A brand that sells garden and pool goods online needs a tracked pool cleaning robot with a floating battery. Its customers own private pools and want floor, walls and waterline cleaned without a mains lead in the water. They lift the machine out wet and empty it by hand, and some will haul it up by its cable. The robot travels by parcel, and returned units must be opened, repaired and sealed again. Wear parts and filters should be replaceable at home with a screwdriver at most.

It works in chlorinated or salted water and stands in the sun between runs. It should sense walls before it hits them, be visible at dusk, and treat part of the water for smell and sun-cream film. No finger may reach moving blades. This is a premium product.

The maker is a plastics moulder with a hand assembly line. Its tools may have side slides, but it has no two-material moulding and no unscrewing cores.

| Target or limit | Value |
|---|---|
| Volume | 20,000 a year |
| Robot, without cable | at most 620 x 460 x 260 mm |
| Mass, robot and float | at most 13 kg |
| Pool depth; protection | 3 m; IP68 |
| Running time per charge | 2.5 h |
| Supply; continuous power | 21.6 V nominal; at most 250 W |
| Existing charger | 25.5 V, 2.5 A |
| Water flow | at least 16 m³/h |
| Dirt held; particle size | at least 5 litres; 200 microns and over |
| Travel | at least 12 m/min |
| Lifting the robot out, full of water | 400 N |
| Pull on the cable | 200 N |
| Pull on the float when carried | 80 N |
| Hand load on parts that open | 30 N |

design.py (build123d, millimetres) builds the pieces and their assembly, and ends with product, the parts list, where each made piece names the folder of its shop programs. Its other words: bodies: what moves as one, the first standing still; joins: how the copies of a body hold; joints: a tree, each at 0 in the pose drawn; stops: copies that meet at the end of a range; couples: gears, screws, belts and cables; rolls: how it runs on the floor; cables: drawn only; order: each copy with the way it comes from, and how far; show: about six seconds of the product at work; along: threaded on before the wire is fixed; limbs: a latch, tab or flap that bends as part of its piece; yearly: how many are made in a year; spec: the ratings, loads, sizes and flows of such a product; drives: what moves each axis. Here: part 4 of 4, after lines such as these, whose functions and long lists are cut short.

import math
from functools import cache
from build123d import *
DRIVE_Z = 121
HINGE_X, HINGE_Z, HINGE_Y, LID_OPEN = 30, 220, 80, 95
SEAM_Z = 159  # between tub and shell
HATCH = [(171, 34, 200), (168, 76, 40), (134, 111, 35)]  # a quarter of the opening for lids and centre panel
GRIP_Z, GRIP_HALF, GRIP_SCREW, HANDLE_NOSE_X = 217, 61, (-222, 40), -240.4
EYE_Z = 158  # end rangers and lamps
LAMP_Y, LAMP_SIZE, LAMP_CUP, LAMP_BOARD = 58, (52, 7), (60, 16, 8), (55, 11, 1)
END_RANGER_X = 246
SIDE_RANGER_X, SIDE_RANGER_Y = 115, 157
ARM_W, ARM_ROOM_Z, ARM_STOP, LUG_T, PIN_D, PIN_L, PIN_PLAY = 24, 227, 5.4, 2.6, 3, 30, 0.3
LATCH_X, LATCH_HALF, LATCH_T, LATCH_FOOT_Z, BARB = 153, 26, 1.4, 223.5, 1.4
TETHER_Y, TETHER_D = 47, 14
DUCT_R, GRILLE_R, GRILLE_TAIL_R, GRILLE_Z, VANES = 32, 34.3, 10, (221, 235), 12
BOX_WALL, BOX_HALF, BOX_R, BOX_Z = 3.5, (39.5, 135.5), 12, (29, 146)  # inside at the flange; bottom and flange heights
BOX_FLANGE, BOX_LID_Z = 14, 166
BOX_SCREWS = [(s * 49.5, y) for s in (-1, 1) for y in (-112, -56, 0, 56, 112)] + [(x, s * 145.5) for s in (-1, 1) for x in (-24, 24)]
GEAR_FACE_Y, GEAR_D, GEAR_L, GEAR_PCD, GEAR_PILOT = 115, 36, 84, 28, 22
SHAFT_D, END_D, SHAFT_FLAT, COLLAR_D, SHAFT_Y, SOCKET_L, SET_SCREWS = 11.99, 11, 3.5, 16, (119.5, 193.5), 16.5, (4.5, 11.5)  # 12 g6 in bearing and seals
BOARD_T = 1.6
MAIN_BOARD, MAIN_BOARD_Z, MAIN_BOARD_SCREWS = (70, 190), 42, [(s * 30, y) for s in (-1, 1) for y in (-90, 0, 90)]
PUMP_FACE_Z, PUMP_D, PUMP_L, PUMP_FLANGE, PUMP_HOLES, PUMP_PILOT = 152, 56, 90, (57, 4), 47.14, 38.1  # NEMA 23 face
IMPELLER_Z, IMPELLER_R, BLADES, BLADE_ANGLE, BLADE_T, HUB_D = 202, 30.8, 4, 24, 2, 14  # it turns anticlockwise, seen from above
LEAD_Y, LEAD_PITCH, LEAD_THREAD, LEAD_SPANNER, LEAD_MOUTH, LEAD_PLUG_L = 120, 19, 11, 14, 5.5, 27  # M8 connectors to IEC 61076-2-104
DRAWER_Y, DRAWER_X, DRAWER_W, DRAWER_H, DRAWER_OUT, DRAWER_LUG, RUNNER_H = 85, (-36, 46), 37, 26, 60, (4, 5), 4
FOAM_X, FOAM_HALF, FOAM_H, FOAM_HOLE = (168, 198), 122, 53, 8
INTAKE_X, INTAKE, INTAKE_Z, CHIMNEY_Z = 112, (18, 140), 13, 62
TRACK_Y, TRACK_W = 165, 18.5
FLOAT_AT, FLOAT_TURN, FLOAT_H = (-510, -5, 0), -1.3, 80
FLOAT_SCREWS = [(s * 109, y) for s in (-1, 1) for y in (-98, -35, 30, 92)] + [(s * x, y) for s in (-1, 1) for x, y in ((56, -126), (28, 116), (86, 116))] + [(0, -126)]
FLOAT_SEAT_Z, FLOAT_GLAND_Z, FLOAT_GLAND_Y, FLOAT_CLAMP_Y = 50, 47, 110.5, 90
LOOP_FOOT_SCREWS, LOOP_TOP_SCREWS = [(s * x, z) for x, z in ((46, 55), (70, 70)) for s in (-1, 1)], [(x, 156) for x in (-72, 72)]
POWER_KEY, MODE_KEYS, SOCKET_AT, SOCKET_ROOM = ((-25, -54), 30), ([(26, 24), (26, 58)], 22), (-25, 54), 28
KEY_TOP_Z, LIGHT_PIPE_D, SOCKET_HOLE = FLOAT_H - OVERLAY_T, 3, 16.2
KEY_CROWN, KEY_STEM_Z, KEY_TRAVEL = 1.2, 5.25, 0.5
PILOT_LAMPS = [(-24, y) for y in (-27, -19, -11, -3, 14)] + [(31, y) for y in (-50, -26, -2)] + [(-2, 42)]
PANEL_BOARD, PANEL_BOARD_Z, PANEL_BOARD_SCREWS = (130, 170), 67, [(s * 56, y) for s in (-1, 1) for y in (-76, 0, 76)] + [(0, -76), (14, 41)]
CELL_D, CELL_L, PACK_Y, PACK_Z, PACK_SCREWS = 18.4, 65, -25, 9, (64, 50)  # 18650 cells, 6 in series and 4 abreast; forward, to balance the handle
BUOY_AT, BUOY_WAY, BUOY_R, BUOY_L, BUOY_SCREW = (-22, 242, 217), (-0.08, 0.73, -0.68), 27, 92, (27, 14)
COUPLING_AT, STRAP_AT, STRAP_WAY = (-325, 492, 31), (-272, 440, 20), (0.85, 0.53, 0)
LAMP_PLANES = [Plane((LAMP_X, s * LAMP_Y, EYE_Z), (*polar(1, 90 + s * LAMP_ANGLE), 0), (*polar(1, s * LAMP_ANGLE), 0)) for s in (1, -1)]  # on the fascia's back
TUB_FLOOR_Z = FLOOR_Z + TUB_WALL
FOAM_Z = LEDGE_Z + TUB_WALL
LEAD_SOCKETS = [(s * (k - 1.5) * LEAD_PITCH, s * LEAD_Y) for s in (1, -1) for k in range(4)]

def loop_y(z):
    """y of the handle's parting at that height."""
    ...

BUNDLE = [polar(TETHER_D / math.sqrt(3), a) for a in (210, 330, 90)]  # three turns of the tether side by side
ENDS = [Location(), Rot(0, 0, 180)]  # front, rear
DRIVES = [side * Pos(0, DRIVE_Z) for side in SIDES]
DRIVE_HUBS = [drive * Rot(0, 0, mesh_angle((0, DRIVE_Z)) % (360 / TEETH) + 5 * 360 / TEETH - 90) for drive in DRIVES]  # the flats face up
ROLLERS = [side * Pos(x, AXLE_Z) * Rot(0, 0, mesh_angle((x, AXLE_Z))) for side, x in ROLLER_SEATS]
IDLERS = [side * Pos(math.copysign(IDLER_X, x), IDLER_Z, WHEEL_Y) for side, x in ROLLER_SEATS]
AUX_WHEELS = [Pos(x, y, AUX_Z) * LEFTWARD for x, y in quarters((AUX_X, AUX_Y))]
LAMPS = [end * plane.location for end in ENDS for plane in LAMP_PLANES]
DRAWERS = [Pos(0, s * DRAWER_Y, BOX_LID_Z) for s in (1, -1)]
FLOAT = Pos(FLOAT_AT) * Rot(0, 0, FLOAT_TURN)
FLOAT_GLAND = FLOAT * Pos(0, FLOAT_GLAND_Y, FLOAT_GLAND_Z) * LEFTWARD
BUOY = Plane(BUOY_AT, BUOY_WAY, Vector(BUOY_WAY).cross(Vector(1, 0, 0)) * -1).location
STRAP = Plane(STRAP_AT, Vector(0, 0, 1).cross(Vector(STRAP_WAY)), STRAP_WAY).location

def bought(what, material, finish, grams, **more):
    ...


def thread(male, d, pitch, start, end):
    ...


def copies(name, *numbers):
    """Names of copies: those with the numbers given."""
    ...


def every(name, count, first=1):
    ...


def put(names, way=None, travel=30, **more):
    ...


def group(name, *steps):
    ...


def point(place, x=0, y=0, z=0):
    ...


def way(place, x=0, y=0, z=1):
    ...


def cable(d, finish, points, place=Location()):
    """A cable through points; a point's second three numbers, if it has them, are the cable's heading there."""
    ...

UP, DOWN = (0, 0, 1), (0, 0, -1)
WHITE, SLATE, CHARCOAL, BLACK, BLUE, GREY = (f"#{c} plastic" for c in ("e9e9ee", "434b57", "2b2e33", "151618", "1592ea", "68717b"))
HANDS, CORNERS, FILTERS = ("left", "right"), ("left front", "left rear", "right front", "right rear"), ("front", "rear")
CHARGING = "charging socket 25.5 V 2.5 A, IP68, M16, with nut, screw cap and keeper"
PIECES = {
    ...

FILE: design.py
    "Charging cap": bought(CHARGING, "pa6", BLACK, 6, threads=[thread(False, 16, 1, (0, 0, 0), (0, 0, 12))]),
    "Cap keeper": bought(CHARGING, "TPU", "#f7931e rubber", 2),
    "Tether coupling": bought("cable connector, 4 poles, 20 A, IP68, with screwed ring", "pa6", BLUE, 110),
    "Cable strap": bought("hook-and-loop cable strap, 18 wide", "fabric", "black fabric", 4),
    "Coil strap": bought("hook-and-loop cable strap, 36 wide", "fabric", "black fabric", 8),
}

BODIES = {
    "chassis": ["Tub-1"],  # also takes the float and what sits on the tether, which only the tether ties to it
    **{f"{hand} drive": [f"{name}-{n}" for name in ("Drive pulley", "Output shaft", "Gear motor shaft", "Bearing inner ring")] + every("Set screw", 2, 2 * n - 1) for n, hand in enumerate(HANDS, 1)},
    **{f"{corner} roller": [f"{name}-{n}" for name in ("Roller body", "Roller cap", "End wheel", "Brush mat", "Sponge ring")] + every("Wheel screw", 3, 3 * n - 2) + every("Bush", 2, 2 * n - 1) for n, corner in enumerate(CORNERS, 1)},
    **{f"{corner} idler": [f"Idler-{n}"] for n, corner in enumerate(CORNERS, 1)},
    **{f"auxiliary wheel {n}": [f"Auxiliary wheel-{n}", f"Wheel pin-{n}"] for n in range(1, 5)},
    "impeller": ["Impeller-1", "Pump shaft-1", "Impeller screw-1"],
    **{f"{end} lid": [f"Lid-{n}", f"Lid latch-{n}", *every("Hinge pin", 2, 2 * n - 1)] for n, end in enumerate(FILTERS, 1)},
    **{f"{end} cartridge": [f"{name}-{n}" for name in ("Cartridge", "Filter mesh", "Cartridge cover", "Cartridge strap", "Intake flap")] for n, end in enumerate(FILTERS, 1)},
    **{f"{hand} drawer": [f"Carbon drawer-{n}", f"Carbon pack-{n}"] for n, hand in enumerate(HANDS, 1)},
}


def joint(name, kind, at, axis, **more):
    return {"name": name, "type": kind, "on": "chassis", "moves": name, "at": at, "axis": list(axis), **more}


def key_limb(name, copy, at, d):
    """The crown of a rubber key gives under a finger, and its stem works the switch."""
    r = 0.37 * d
    return {"name": name, "of": copy, "box": [[-r, -r / 2, 4], [r / 2, r / 2, 14]], "at": point(FLOAT, at[0] - r, at[1], KEY_TOP_Z - KEY_CROWN / 2), "axis": way(FLOAT, 0, 1, 0), "range": [0, round(math.degrees(KEY_TRAVEL / r), 1)]}


LATCH_OPEN, LIFT_OUT = 7, 215
JOINTS = [
    *[joint(f"{hand} drive", "hinge", point(p, z=TRACK_Y), (0, 1, 0)) for hand, p in zip(HANDS, DRIVES)],
    *[joint(f"{corner} roller", "hinge", point(p, z=TRACK_Y), (0, 1, 0)) for corner, p in zip(CORNERS, ROLLERS)],
    *[joint(f"{corner} idler", "hinge", point(p, z=10), (0, 1, 0)) for corner, p in zip(CORNERS, IDLERS)],
    *[joint(f"auxiliary wheel {n}", "hinge", point(p), (0, 1, 0)) for n, p in enumerate(AUX_WHEELS, 1)],
    joint("impeller", "hinge", [0, 0, IMPELLER_Z], UP),
    *[joint(f"{end} lid", "hinge", point(p, HINGE_X, 0, HINGE_Z), way(p, 0, -1, 0), range=[0, LID_OPEN], after={f"{end} latch": LATCH_OPEN}, holds_by="hand") for end, p in zip(FILTERS, ENDS)],
    *[joint(f"{end} cartridge", "slide", point(p, INTAKE_X, 0, TUB_FLOOR_Z), UP, range=[0, LIFT_OUT], comes_out=True, holds_by="hand", after={f"{end} latch": LATCH_OPEN, f"{end} lid": LID_OPEN}) for end, p in zip(FILTERS, ENDS)],
    *[joint(f"{hand} drawer", "slide", point(p), (1, 0, 0), range=[0, DRAWER_OUT], after={"front latch": LATCH_OPEN, "front lid": LID_OPEN, "front cartridge": LIFT_OUT}) for hand, p in zip(HANDS, DRAWERS)],  # the front cartridge keeps them shut
]

JOINS = [
    *[[f"Lamp lens-{n}", f"Fascia-{(n + 1) // 2}", "glue"] for n in range(1, 5)],
    *[[f"Lamp potting-{n}", f"Lamp {part}-{n}", "glue"] for n in range(1, 5) for part in ("lens", "board")],
    *[[f"Hinge pin-{n}", f"Lid-{(n + 1) // 2}", "press"] for n in range(1, 5)],
    *[[f"Wheel pin-{n}", f"Auxiliary wheel-{n}", "press"] for n in range(1, 5)],
    *[[name, "Tub-1", "snap"] for name in every("Drain flap", 2)],
    *[[name, "Tub-1", "glue"] for name in every("Trim foam", 2)],
    *[[name, "Motor box-1", "press"] for name in every("Bearing outer ring", 2) + every("Drive seal", 4)],
    *[[name, "Pump mount-1", "press"] for name in every("Pump seal", 2)],
    *[[name, "Float top-1", "glue"] for name in [*every("Light pipe", len(PILOT_LAMPS)), "Power key-1", *every("Mode key", 2)]],
    *[[f"{a}-{n}", f"{b}-{n}", how] for n in (1, 2) for a, b, how in (("Lid latch", "Lid", "weld"), ("Filter mesh", "Cartridge", "weld"), ("Cartridge cover", "Cartridge", "snap"), ("Intake flap", "Cartridge", "snap"), ("Carbon pack", "Carbon drawer", "rests"))],
    *[[f"{a}-{n}", f"Roller body-{n}", how] for n in range(1, 5) for a, how in (("Roller cap", "glue"), ("Brush mat", "press"), ("Sponge ring", "press"))],  # mat and sponge grip by their stretch
    *[[f"Bush-{2 * n - k}", f"{host}-{n}", "press"] for n in range(1, 5) for k, host in ((1, "End wheel"), (0, "Roller cap"))],
    ["Desiccant bag-1", "Motor box-1", "glue"],
    ["Panel film-1", "Float top-1", "glue"],
    ["Panel overlay-1", "Panel film-1", "glue"],
    ["Breather-1", "Float top-1", "glue"],
]

OUT = [(0, 1, 0), (0, -1, 0)]  # left, right
AFT = way(FLOAT, 0, 1, 0)
ORDER = [
    *[group(f"gear motor {n}", put([f"Gear motor-{n}", f"Gear motor shaft-{n}"]), put(f"Output shaft-{n}", out), put(every("Set screw", 2, 2 * n - 1), way(p, 0, 1, 0), 12), put(f"Motor carrier-{n}", out, 85),
            put(f"Motor bracket-{n}", out, 90), put(every("Gear motor screw", 4, 4 * n - 3), out, 90)) for n, (out, p) in enumerate(zip(OUT, DRIVE_HUBS), 1)],
    group("pump mount", put("Pump mount-1"), put("Pump seal-1", UP), put("Pump seal-2", UP)),
    group("box lid", put("Box lid-1"), put("Mount ring-1", DOWN), put("@pump mount", DOWN, 50), put("Tether gland-1", UP), put("Tether gland nut-1", DOWN), put(every("Lead socket", 8), DOWN), put(every("Lead socket nut", 8), UP),
          put(["Pump motor-1", "Pump shaft-1"], DOWN, 70), put(every("Pump screw", 4), DOWN, 100)),
    # With the lid lying beside it, all leads are plugged to the board while the trough is still empty; the seals go in last, over the shafts.
    group("motor unit", put("Motor box-1"), *[put([f"Bearing outer ring-{n}", f"Bearing inner ring-{n}"], out) for n, out in enumerate(OUT, 1)],
          put("Desiccant bag-1", UP, 120), put("Main board-1", UP, 110), put(every("Board screw", 6), UP, 110),
          *[put(f"@gear motor {n}", path=[[0, (BOX_HALF[1] - 1 - SHAFT_Y[1]) * out[1], 0], [0, 0, 90]]) for n, out in enumerate(OUT, 1)], put(every("Bracket screw", 4), UP, 100),
          *[put(f"Drive seal-{k}", out, 50) for n, out in enumerate(OUT, 1) for k in (2 * n - 1, 2 * n)], put("Box gasket-1", UP), put("@box lid", UP, 95), put(every("Box screw", len(BOX_SCREWS)), UP, 40),
          put("Impeller-1", UP), put("Impeller screw-1", UP), put(every("Carbon drawer", 2), UP, 50), put(every("Carbon pack", 2), UP, 50),
          put("Pump duct-1", UP, 50), put(every("Duct screw", 4), UP, 60), put("Tether clamp-1", OUT[0]), put(every("Clamp screw", 2), OUT[0]), put("Grille-1", UP), put(every("Grille screw", 2), UP)),
    *[group(f"lamp {n}", put(f"Lamp lens-{n}"), put(f"Lamp board-{n}", way(p, z=-1), 10), put(f"Lamp potting-{n}", in_place="poured")) for n, p in enumerate(LAMPS, 1)],
    *[group(f"fascia {n}", put(f"Fascia-{n}"), *[put(f"@lamp {k}", way(LAMPS[k - 1], z=-1), 15) for k in (2 * n - 1, 2 * n)], put(f"Ranger-{n}", way(end, 1, 0, 0)), put(f"Ranger nut-{n}", way(end, -1, 0, 0))) for n, end in enumerate(ENDS, 1)],
    *[group(f"cartridge cover {n}", put(f"Cartridge cover-{n}"), put(f"Cartridge strap-{n}", in_place="threaded")) for n in (1, 2)],
    *[group(f"cartridge {n}", put(f"Cartridge-{n}"), put(f"Filter mesh-{n}", UP, 190), put(f"Intake flap-{n}", UP, 170), put(f"@cartridge cover {n}", UP)) for n in (1, 2)],
    *[group(f"lid {n}", put(f"Lid-{n}"), put(f"Lid latch-{n}", DOWN)) for n in (1, 2)],
    group("handle", put("Handle-1"), put("Handle grip-1", DOWN), put(every("Grip screw", 2), DOWN)),
    group("shell", put("Shell-1"), put("@handle", UP, 50), put(every("Handle screw", 4), DOWN, 60), put("Centre panel-1", UP, 50), put(every("Panel screw", 4), UP, 40),
          *[put(f"@lid {n}", turn={"at": point(end, HINGE_X, 0, HINGE_Z), "axis": way(end, 0, -1, 0), "angle": LID_OPEN}, path=[way(end, 45, 0, 0), [0, 0, 60]]) for n, end in enumerate(ENDS, 1)],
          *[put(copies("Hinge pin", n, n + 2), path=[[0, -(PIN_L + 2) * out[1], 0], [0, 0, -80]]) for n, out in enumerate(OUT, 1)]),
    *[group(f"roller {n}", put(f"Roller body-{n}"), put(f"Sponge ring-{n}", way(p, z=-1), 170), put(f"Brush mat-{n}", way(p, z=-1), 130), put(f"Roller cap-{n}", way(p, z=-1)), put(f"End wheel-{n}", way(p)),
            put(every("Wheel screw", 3, 3 * n - 2), way(p)), put(f"Bush-{2 * n - 1}", way(p)), put(f"Bush-{2 * n}", way(p, z=-1))) for n, p in enumerate(ROLLERS, 1)],
    put("Tub-1"), put(every("Drain flap", 2), DOWN), put(every("Auxiliary wheel", 4), DOWN), put(copies("Wheel pin", 1, 3), OUT[0], 50), put(copies("Wheel pin", 2, 4), OUT[1], 50),
    put(every("Centre support", 2), DOWN, 40), put(every("Support screw", 4), UP, 60),
    *[step for n, out in enumerate(OUT, 3) for step in (put(f"Ranger-{n}", out), put(f"Ranger nut-{n}", path=[[0, -20 * out[1], 0], [0, 0, 50]]))],
    *[step for n, s in ((1, 1), (2, -1)) for step in (put(f"@fascia {n}", (s, 0, 0), 70), put(every("Fascia screw", 2, 2 * n - 1), path=[[-s * 20, 0, 0], [0, 0, 50]]))],
    put(every("Trim foam", 2), UP, 80), put("@motor unit", UP, 170), put(every("Foot screw", 4), DOWN), put(every("Lead plug", 8), UP), put("@cartridge 1", UP, 220), put("@cartridge 2", UP, 220),
    put("@shell", UP, 90), put(every("Axle", 2), OUT[0], 220),
    *[step for n, out in enumerate(OUT, 1) for step in (
        put(f"Side frame-{n}", out, 50), put(every("Frame screw", 6, 6 * n - 5), out, 50), put(f"Drive pulley-{n}", out, 40),
        put(f"@roller {2 * n - 1}", out, 210), put(f"@roller {2 * n}", out, 210), put(f"Track-{n}", in_place="wound"),  # the slack loop is worked over the wheels' flanges
        put(every("Idler", 2, 2 * n - 1), out, 40), put(f"Side cover-{n}", out, 60),  # the idlers tighten it
        put(every("Cover screw", 2, 2 * n - 1) + every("Axle screw", 2, 2 * n - 1), out), put(f"Cover plate-{n}", out), put(every("Plate screw", 3, 3 * n - 2), out))],
    put(every("Shell screw", 4), DOWN, 190),

    group("float top", put("Float top-1"), put("Panel film-1", UP), put(every("Light pipe", len(PILOT_LAMPS)), UP), put("Panel overlay-1", UP), put(["Cap keeper-1", "Charging socket-1", "Charging cap-1"], UP), put("Charging socket nut-1", DOWN, 60),
          put("Breather-1", AFT), put("Tether gland-2", AFT, 50), put("Tether gland nut-2", path=[way(FLOAT, 0, -6.3, 0), [0, 0, -50]]),
          put(["Power key-1", *every("Mode key", 2)], DOWN, 70), put("Panel board-1", DOWN, 60), put(every("Panel board screw", len(PANEL_BOARD_SCREWS)), DOWN, 60),
          put("Tether clamp-2", DOWN), put(every("Clamp screw", 2, 3), DOWN), put("Float handle-1", AFT, 50), put("Float handle back-1", AFT, 60), put(every("Loop foot screw", 4) + every("Loop screw", 2), AFT, 80)),
    put("Float hull-1", UP), put("Battery pack-1", UP, 60), put(every("Pack screw", 4), UP, 60), put("Float gasket-1", UP), put("@float top", UP, 60), put(every("Float screw", len(FLOAT_SCREWS)), DOWN, 60),
    group("cable float", put("Cable float half-1"), put("Cable float core-1", way(BUOY, z=-1)), put("Cable float half-2", way(BUOY, z=-1)), put(every("Cable float screw", 2), way(BUOY)), put(every("Cable float screw", 2, 3), way(BUOY, z=-1))),
    put("@cable float", UP), put("Tether coupling-1", UP), put(["Cable strap-1", "Coil strap-1"], in_place="wound"),  # these four sit on the tether, which alone holds them
]


def coil_turn(k):
    """One loop of the coiled tether; it passes through the strap and ends at the right side."""
    low, left, near, right = ((7, -322, 278, -152), (7, -366, 232, -100), (21, -346, 252, -122))[k]
    return [*[(*point(STRAP, *BUNDLE[k], z), *way(STRAP, z=-1)) for z in (16, -16)], (left, 350, low, 0, -1, 0), ((left + right) / 2, near, low, 1, 0, 0), (right, 370, low, 0, 1, 0)]


THROUGH_BUOY = [(*point(BUOY, s * BUOY_L / 2), *BUOY_WAY) for s in (-1, 0, 1)]
TETHER = [(0, TETHER_Y, BOX_LID_Z - 10, *UP), (0, TETHER_Y, GRILLE_Z[1] + 3, *UP), (-3, 77, 283), (-5, 135, 293), *THROUGH_BUOY, (-32, 345, 122), (-62, 440, 42), (-170, 484, 14, -1, -0.1, 0),
          *coil_turn(1), (-180, 462, 22, -1, 0.2, 0), *coil_turn(2), (-175, 452, 36, -1, 0.3, 0), *coil_turn(0), (-178, 436, 50), (-215, 478, 44), (*point(Pos(COUPLING_AT), 58), -1, 0, 0), (*point(Pos(COUPLING_AT), 28), -1, 0, 0)]
FLOAT_LEAD = [(*point(Pos(COUPLING_AT), -50), -1, 0, 0), (-478, 442, 12), (-512, 360, 8), (-512, 260, 20), *[(*point(FLOAT_GLAND, z=z), *way(FLOAT_GLAND, z=-1)) for z in (40, -27)]]
PLUG_Z, POWER_PLUG_Z = (MAIN_BOARD_Z + BOARD_T + h for h in (8, 25))  # tops of the main board's mated plugs
PLUGS = {"tether": (26, 37), "data": (30, 10), "pump": (-26, 22), "pump halls": (-26, -16), "left motor": (-4, 84), "right motor": (4, -84), "front leads": (-26, 66), "rear leads": (26, -66)}
FLOAT_PLUGS = {"battery": (2, -20), "tether": (6, 74), "data": (-14, 74), "charger": (-14, 22)}
FLAT_PLUG_Z, FLAT_PLUG_L = PANEL_BOARD_Z - 4.3, 26  # the float's heavy plugs lie flat under its board, 6.6 clear of the pack


def sensor_leads(end, plug):
    """The wires from four sockets to a plug of the main board, and the four leads outside: to a side ranger, and round the cartridge to an end ranger and two lamps."""
    s = 1 if end is ENDS[0] else -1
    leads = []
    for k, (x, y) in enumerate(LEAD_SOCKETS[:4]):
        lane, top = -33.5 + 3 * k, BOX_LID_Z + LEAD_MOUTH + LEAD_PLUG_L
        inside = [(x, y, BOX_LID_Z - 13, *DOWN), (x, y - 10, 144.5, 0, -1, 0), (lane, 72, 143), (lane, 44, 122, *DOWN), (lane, 68, 102, 0, 1, 0), (lane, 96, 88, *DOWN), (lane, 82, 74, 0, -1, -0.2), (s * plug[0], s * plug[1] + 6 - 4 * k, PLUG_Z, *DOWN)]
        if k == 0:
            run = [(x + s * 4, 130, 207), (x + s * 22, 138, 190), (s * 70, 133, 168), (SIDE_RANGER_X * s - s * 18, 126, 160), (SIDE_RANGER_X * s, SIDE_RANGER_Y - 15, SEAM_Z, 0, 1, 0)]
        else:
            goal = [(END_RANGER_X - 15, 0), *[point(p.location, z=-LAMP_CUP[2])[:2] for p in LAMP_PLANES]][k - 1]
            lane, over = y + 10.5 - 3.5 * k, FOAM_Z + FOAM_H + 2.5
            run = [(x + 12, lane, 209, 1, 0, 0), (60, lane, 200), (125, lane - 6, 190), (FOAM_X[0], 80 + 3 * k, over), (FOAM_X[1], 62 + 3 * k, over, 1, -0.2, 0), (FOAM_X[1] + 8, 61 + 3 * k, 174, *DOWN)]
            if k != 2:  # across, between the foam and the fascia
                run += [(FOAM_X[1] + 8, y_at, 166 - 3 * k, 0, -1, 0) for y_at in (50, goal[1] + 14)]
            run.append((*goal, EYE_Z, 1, 0, 0))
        leads += [cable(2.6, "white rubber", inside, end), cable(2.6, "black rubber", [(x, y, top, *UP), *run], end)]
    return leads


# Supply: the pack in the float gives 21.6 V (25.2 V full) through its 20 A protection board, XT60 plugs (30 A), the 20 A fuse and the power switch on the panel board, and the tether's two 2.5 mm2 cores.
#   All drives at their peak take 9.5 + 2 x 2.5 A, and 14.8 A with lamps and logic. Full power, about 9.5 A, is for walls and the waterline. On the floor the pump runs at 2100 rpm (2.4 A) and the tracks
#   take 0.6 A each: 83 W in all, or 3.6 h on 302 Wh.
#   The power key works a push-button controller that opens the switch in hardware, whatever the firmware does, which cuts all drives. The start key pauses them over the tether's data pair.
#   The charging socket (25.5 V, 2.5 A) reaches the pack through a diode on the panel board.
# Rails: VBAT for the three bridges and the lamps; 12 V (0.1 A) for the pump's gate drivers; 5 V (0.5 A) for Hall sensors and rangers; 3.3 V (0.3 A) for controller and gyroscope, and in the float for the radio.
# Pump motor (7 A, limited to 9.5 A): six MOSFETs over a shunt on the main board, three phase wires, and a lead for its Hall sensors.
# Track motors (1.2 A, limited to 2.5 A by a shunt and the driver's comparator): one three-phase driver each, phases and Hall sensors in one lead.
# Rangers (4) and lamps (4): a lead and an M8 plug each, on sockets in the box's lid, fed through resettable fuses from the main board's two lead plugs. There is no brake and no fan.
# A TVS array on each board guards the tether's data pair at its connector.
# A humidity sensor on the main board tells of a leak into the box.
# The leads inside the box lie in loops, long enough for the lid to lie beside it.
CABLES = [
    cable(TETHER_D, "#0f6fd6 rubber", TETHER),
    cable(TETHER_D, "#0f6fd6 rubber", FLOAT_LEAD),
    cable(5, "red rubber", [(2, TETHER_Y, BOX_LID_Z - 9, *DOWN), (18, 56, 141), (28, 78, 134), (28, 98, 114, *DOWN), (28, 78, 94, 0, -1, 0), (27, 56, 92, 0, -1, 0), *[(*PLUGS["tether"], z, *DOWN) for z in (POWER_PLUG_Z, PLUG_Z + 3)]]),
    cable(2.5, "white rubber", [(-3, TETHER_Y, BOX_LID_Z - 9, *DOWN), (12, 62, 145), (33, 80, 138), (33, 103, 114, *DOWN), (33, 78, 88, 0, -1, 0), (34, 30, 82), (*PLUGS["data"], PLUG_Z, *DOWN)]),
    cable(5, "black rubber", [(0, -PUMP_D / 2, PUMP_FACE_Z - PUMP_L + 10, 0, -1, 0), (-10, -58, 74), (-28, -76, 88, -0.3, 0, 1), (-33, -52, 104, 0, 1, 0), (-33, 0, 100, 0, 1, -0.2), (-29, 22, 78, 0.2, 0.2, -1), (*PLUGS["pump"], PLUG_Z + 8.5, *DOWN)]),
    cable(3, "white rubber", [(0, -PUMP_D / 2, PUMP_FACE_Z - PUMP_L + 5, 0, -1, 0), (-8, -70, 66), (-24, -96, 70, -1, 0, 0), (-34, -72, 70, 0, 1, 0), (-31, -32, 66, 0.1, 1, 0), (*PLUGS["pump halls"], PLUG_Z, *DOWN)]),
    *[cable(4, "black rubber", [(0, s * 42, DRIVE_Z - GEAR_D / 2 + 0.5, *DOWN), (6 * s, s * 58, 88, 0, s, 0), (8 * s, s * 92, 92, 0, s, 0), (4 * s, s * 106, 80, *DOWN), (0, s * 95, 68, 0, -s, -0.3), (*PLUGS[f"{hand} motor"], PLUG_Z + 2, *DOWN)]) for hand, s in zip(HANDS, (1, -1))],
    *sensor_leads(ENDS[0], PLUGS["front leads"]), *sensor_leads(ENDS[1], PLUGS["rear leads"]),
    cable(5, "red rubber", [(30, PACK_Y - 45, PACK_Z + 2 * CELL_D + 5, 1, 0, 0), (66, -45, 58, 0, 1, 0), (FLOAT_PLUGS["battery"][0] + FLAT_PLUG_L, FLOAT_PLUGS["battery"][1], FLAT_PLUG_Z, -1, 0, 0)], FLOAT),
    cable(5, "red rubber", [(2, FLOAT_GLAND_Y - 27, FLOAT_GLAND_Z, 0, -1, 0), (28, 50, 44, 1, -0.2, 0), (64, 58, 54, 0.2, 1, 0.3), (FLOAT_PLUGS["tether"][0] + FLAT_PLUG_L, FLOAT_PLUGS["tether"][1], FLAT_PLUG_Z, -1, 0, 0)], FLOAT),
    cable(2.5, "white rubber", [(-3, FLOAT_GLAND_Y - 27, FLOAT_GLAND_Z, 0, -1, 0), (-6, 62, 40, -0.5, -1, -0.5), (-16, 62, 34, -0.5, 1, 0), (*FLOAT_PLUGS["data"], PANEL_BOARD_Z - 8, *UP)], FLOAT),
    cable(3, "red rubber", [(*SOCKET_AT, FLOAT_H - 15, *DOWN), (-42, 52, 54, -1, 0, 0), (-60, 36, 59, 0, -1, 0), (FLOAT_PLUGS["charger"][0] - 20, FLOAT_PLUGS["charger"][1], FLAT_PLUG_Z, 1, 0, 0)], FLOAT),
]

product = {
    "name": "Tracked pool cleaning robot with floating battery",
    "yearly": 20000,
    "pieces": PIECES,
    "bodies": BODIES,
    "joins": JOINS,
    "joints": JOINTS,
    "limbs": [{"name": f"{end} latch", "of": f"Lid latch-{n}", "box": [[LATCH_X + 3, -30, 207], [175, 30, 230]], "at": point(p, HATCH[0][0] - 3, 0, 203), "axis": way(p, 0, -1, 0), "range": [0, LATCH_OPEN]} for n, (end, p) in enumerate(zip(FILTERS, ENDS), 1)]
    + [key_limb("power key", "Power key-1", *POWER_KEY), *[key_limb(f"{name} key", f"Mode key-{n}", at, MODE_KEYS[1]) for n, (name, at) in enumerate(zip(("mode", "start"), MODE_KEYS[0]), 1)]],
    "stops": [{"joint": f"{end} lid", "at": at, "between": [f"Lid-{n}", other]} for n, end in enumerate(FILTERS, 1) for at, other in ((0, "Shell-1"), (LID_OPEN, "Centre panel-1"))]
    + [{"joint": f"{hand} drawer", "at": at, "between": [f"Carbon drawer-{n}", "Pump duct-1"]} for n, hand in enumerate(HANDS, 1) for at in (0, DRAWER_OUT)],
    "couples": [
        {"follows": f"{corner} {kind}", "drive": f"{HANDS[n > 2]} drive", "between": [f"Drive pulley-{1 + (n > 2)}", f"{piece}-{n}"], "belt": f"Track-{1 + (n > 2)}", "crossed": kind == "idler"}
        for n, corner in enumerate(CORNERS, 1) for kind, piece in (("roller", "End wheel"), ("idler", "Idler"))
    ],
    "rolls": {"along": [1, 0, 0], "wheels": [[f"{corner} roller", f"Brush mat-{n}"] for n, corner in enumerate(CORNERS, 1)], "driven_by": "left front roller"},  # both sides drive, and it steers by their difference
    "drives": [  # speeds at 24 V; at the pack's mean 21.6 V they are a tenth less
        *[{"joint": f"{hand} drive", "by": [f"Gear motor-{n}", f"Gear motor shaft-{n}"], "rated": 3, "peak": 6, "speed": 360} for n, hand in enumerate(HANDS, 1)],
        {"joint": "impeller", "by": ["Pump motor-1", "Pump shaft-1"], "rated": 0.45, "peak": 0.6, "speed": 18000},
    ],
    "cables": CABLES,
    "order": ORDER,
    "show": [
        {"move": {"left drive": 300, "right drive": 300, "impeller": 2160}, "seconds": 2.5, "steady": True},
        {"move": {"left drive": 0, "right drive": 0, "impeller": 4320}, "seconds": 2.5, "steady": True},
        {"move": {"front latch": LATCH_OPEN, "rear latch": LATCH_OPEN}, "seconds": 0.3},
        {"move": {"front lid": LID_OPEN, "rear lid": LID_OPEN}, "seconds": 1},
        {"move": {"front cartridge": 200, "rear cartridge": 90}, "seconds": 1},
    ],
    "spec": {"grams": 11900, "volts": 21.6, "watts": 250, "ip": 68, "run_hours": 2.5, "loads": [
        {"on": "Handle-1", "newtons": 400, "way": [-1, 0, 0], "at": [GRIP_SCREW[0], 0, GRIP_Z + 10]},  # lifted out full of water
        {"joint": "front lid", "newtons": 30},
        {"on": "Tether clamp-1", "newtons": 200, "way": list(UP)},  # drawn to the surface by the tether
        {"on": "Tether clamp-2", "newtons": 200, "way": AFT},
        {"on": "Float handle-1", "newtons": 80, "way": AFT, "at": point(FLOAT, 0, loop_y(LOOP_TOP_SCREWS[0][1]) - 5, LOOP_TOP_SCREWS[0][1])},
    ]},
}
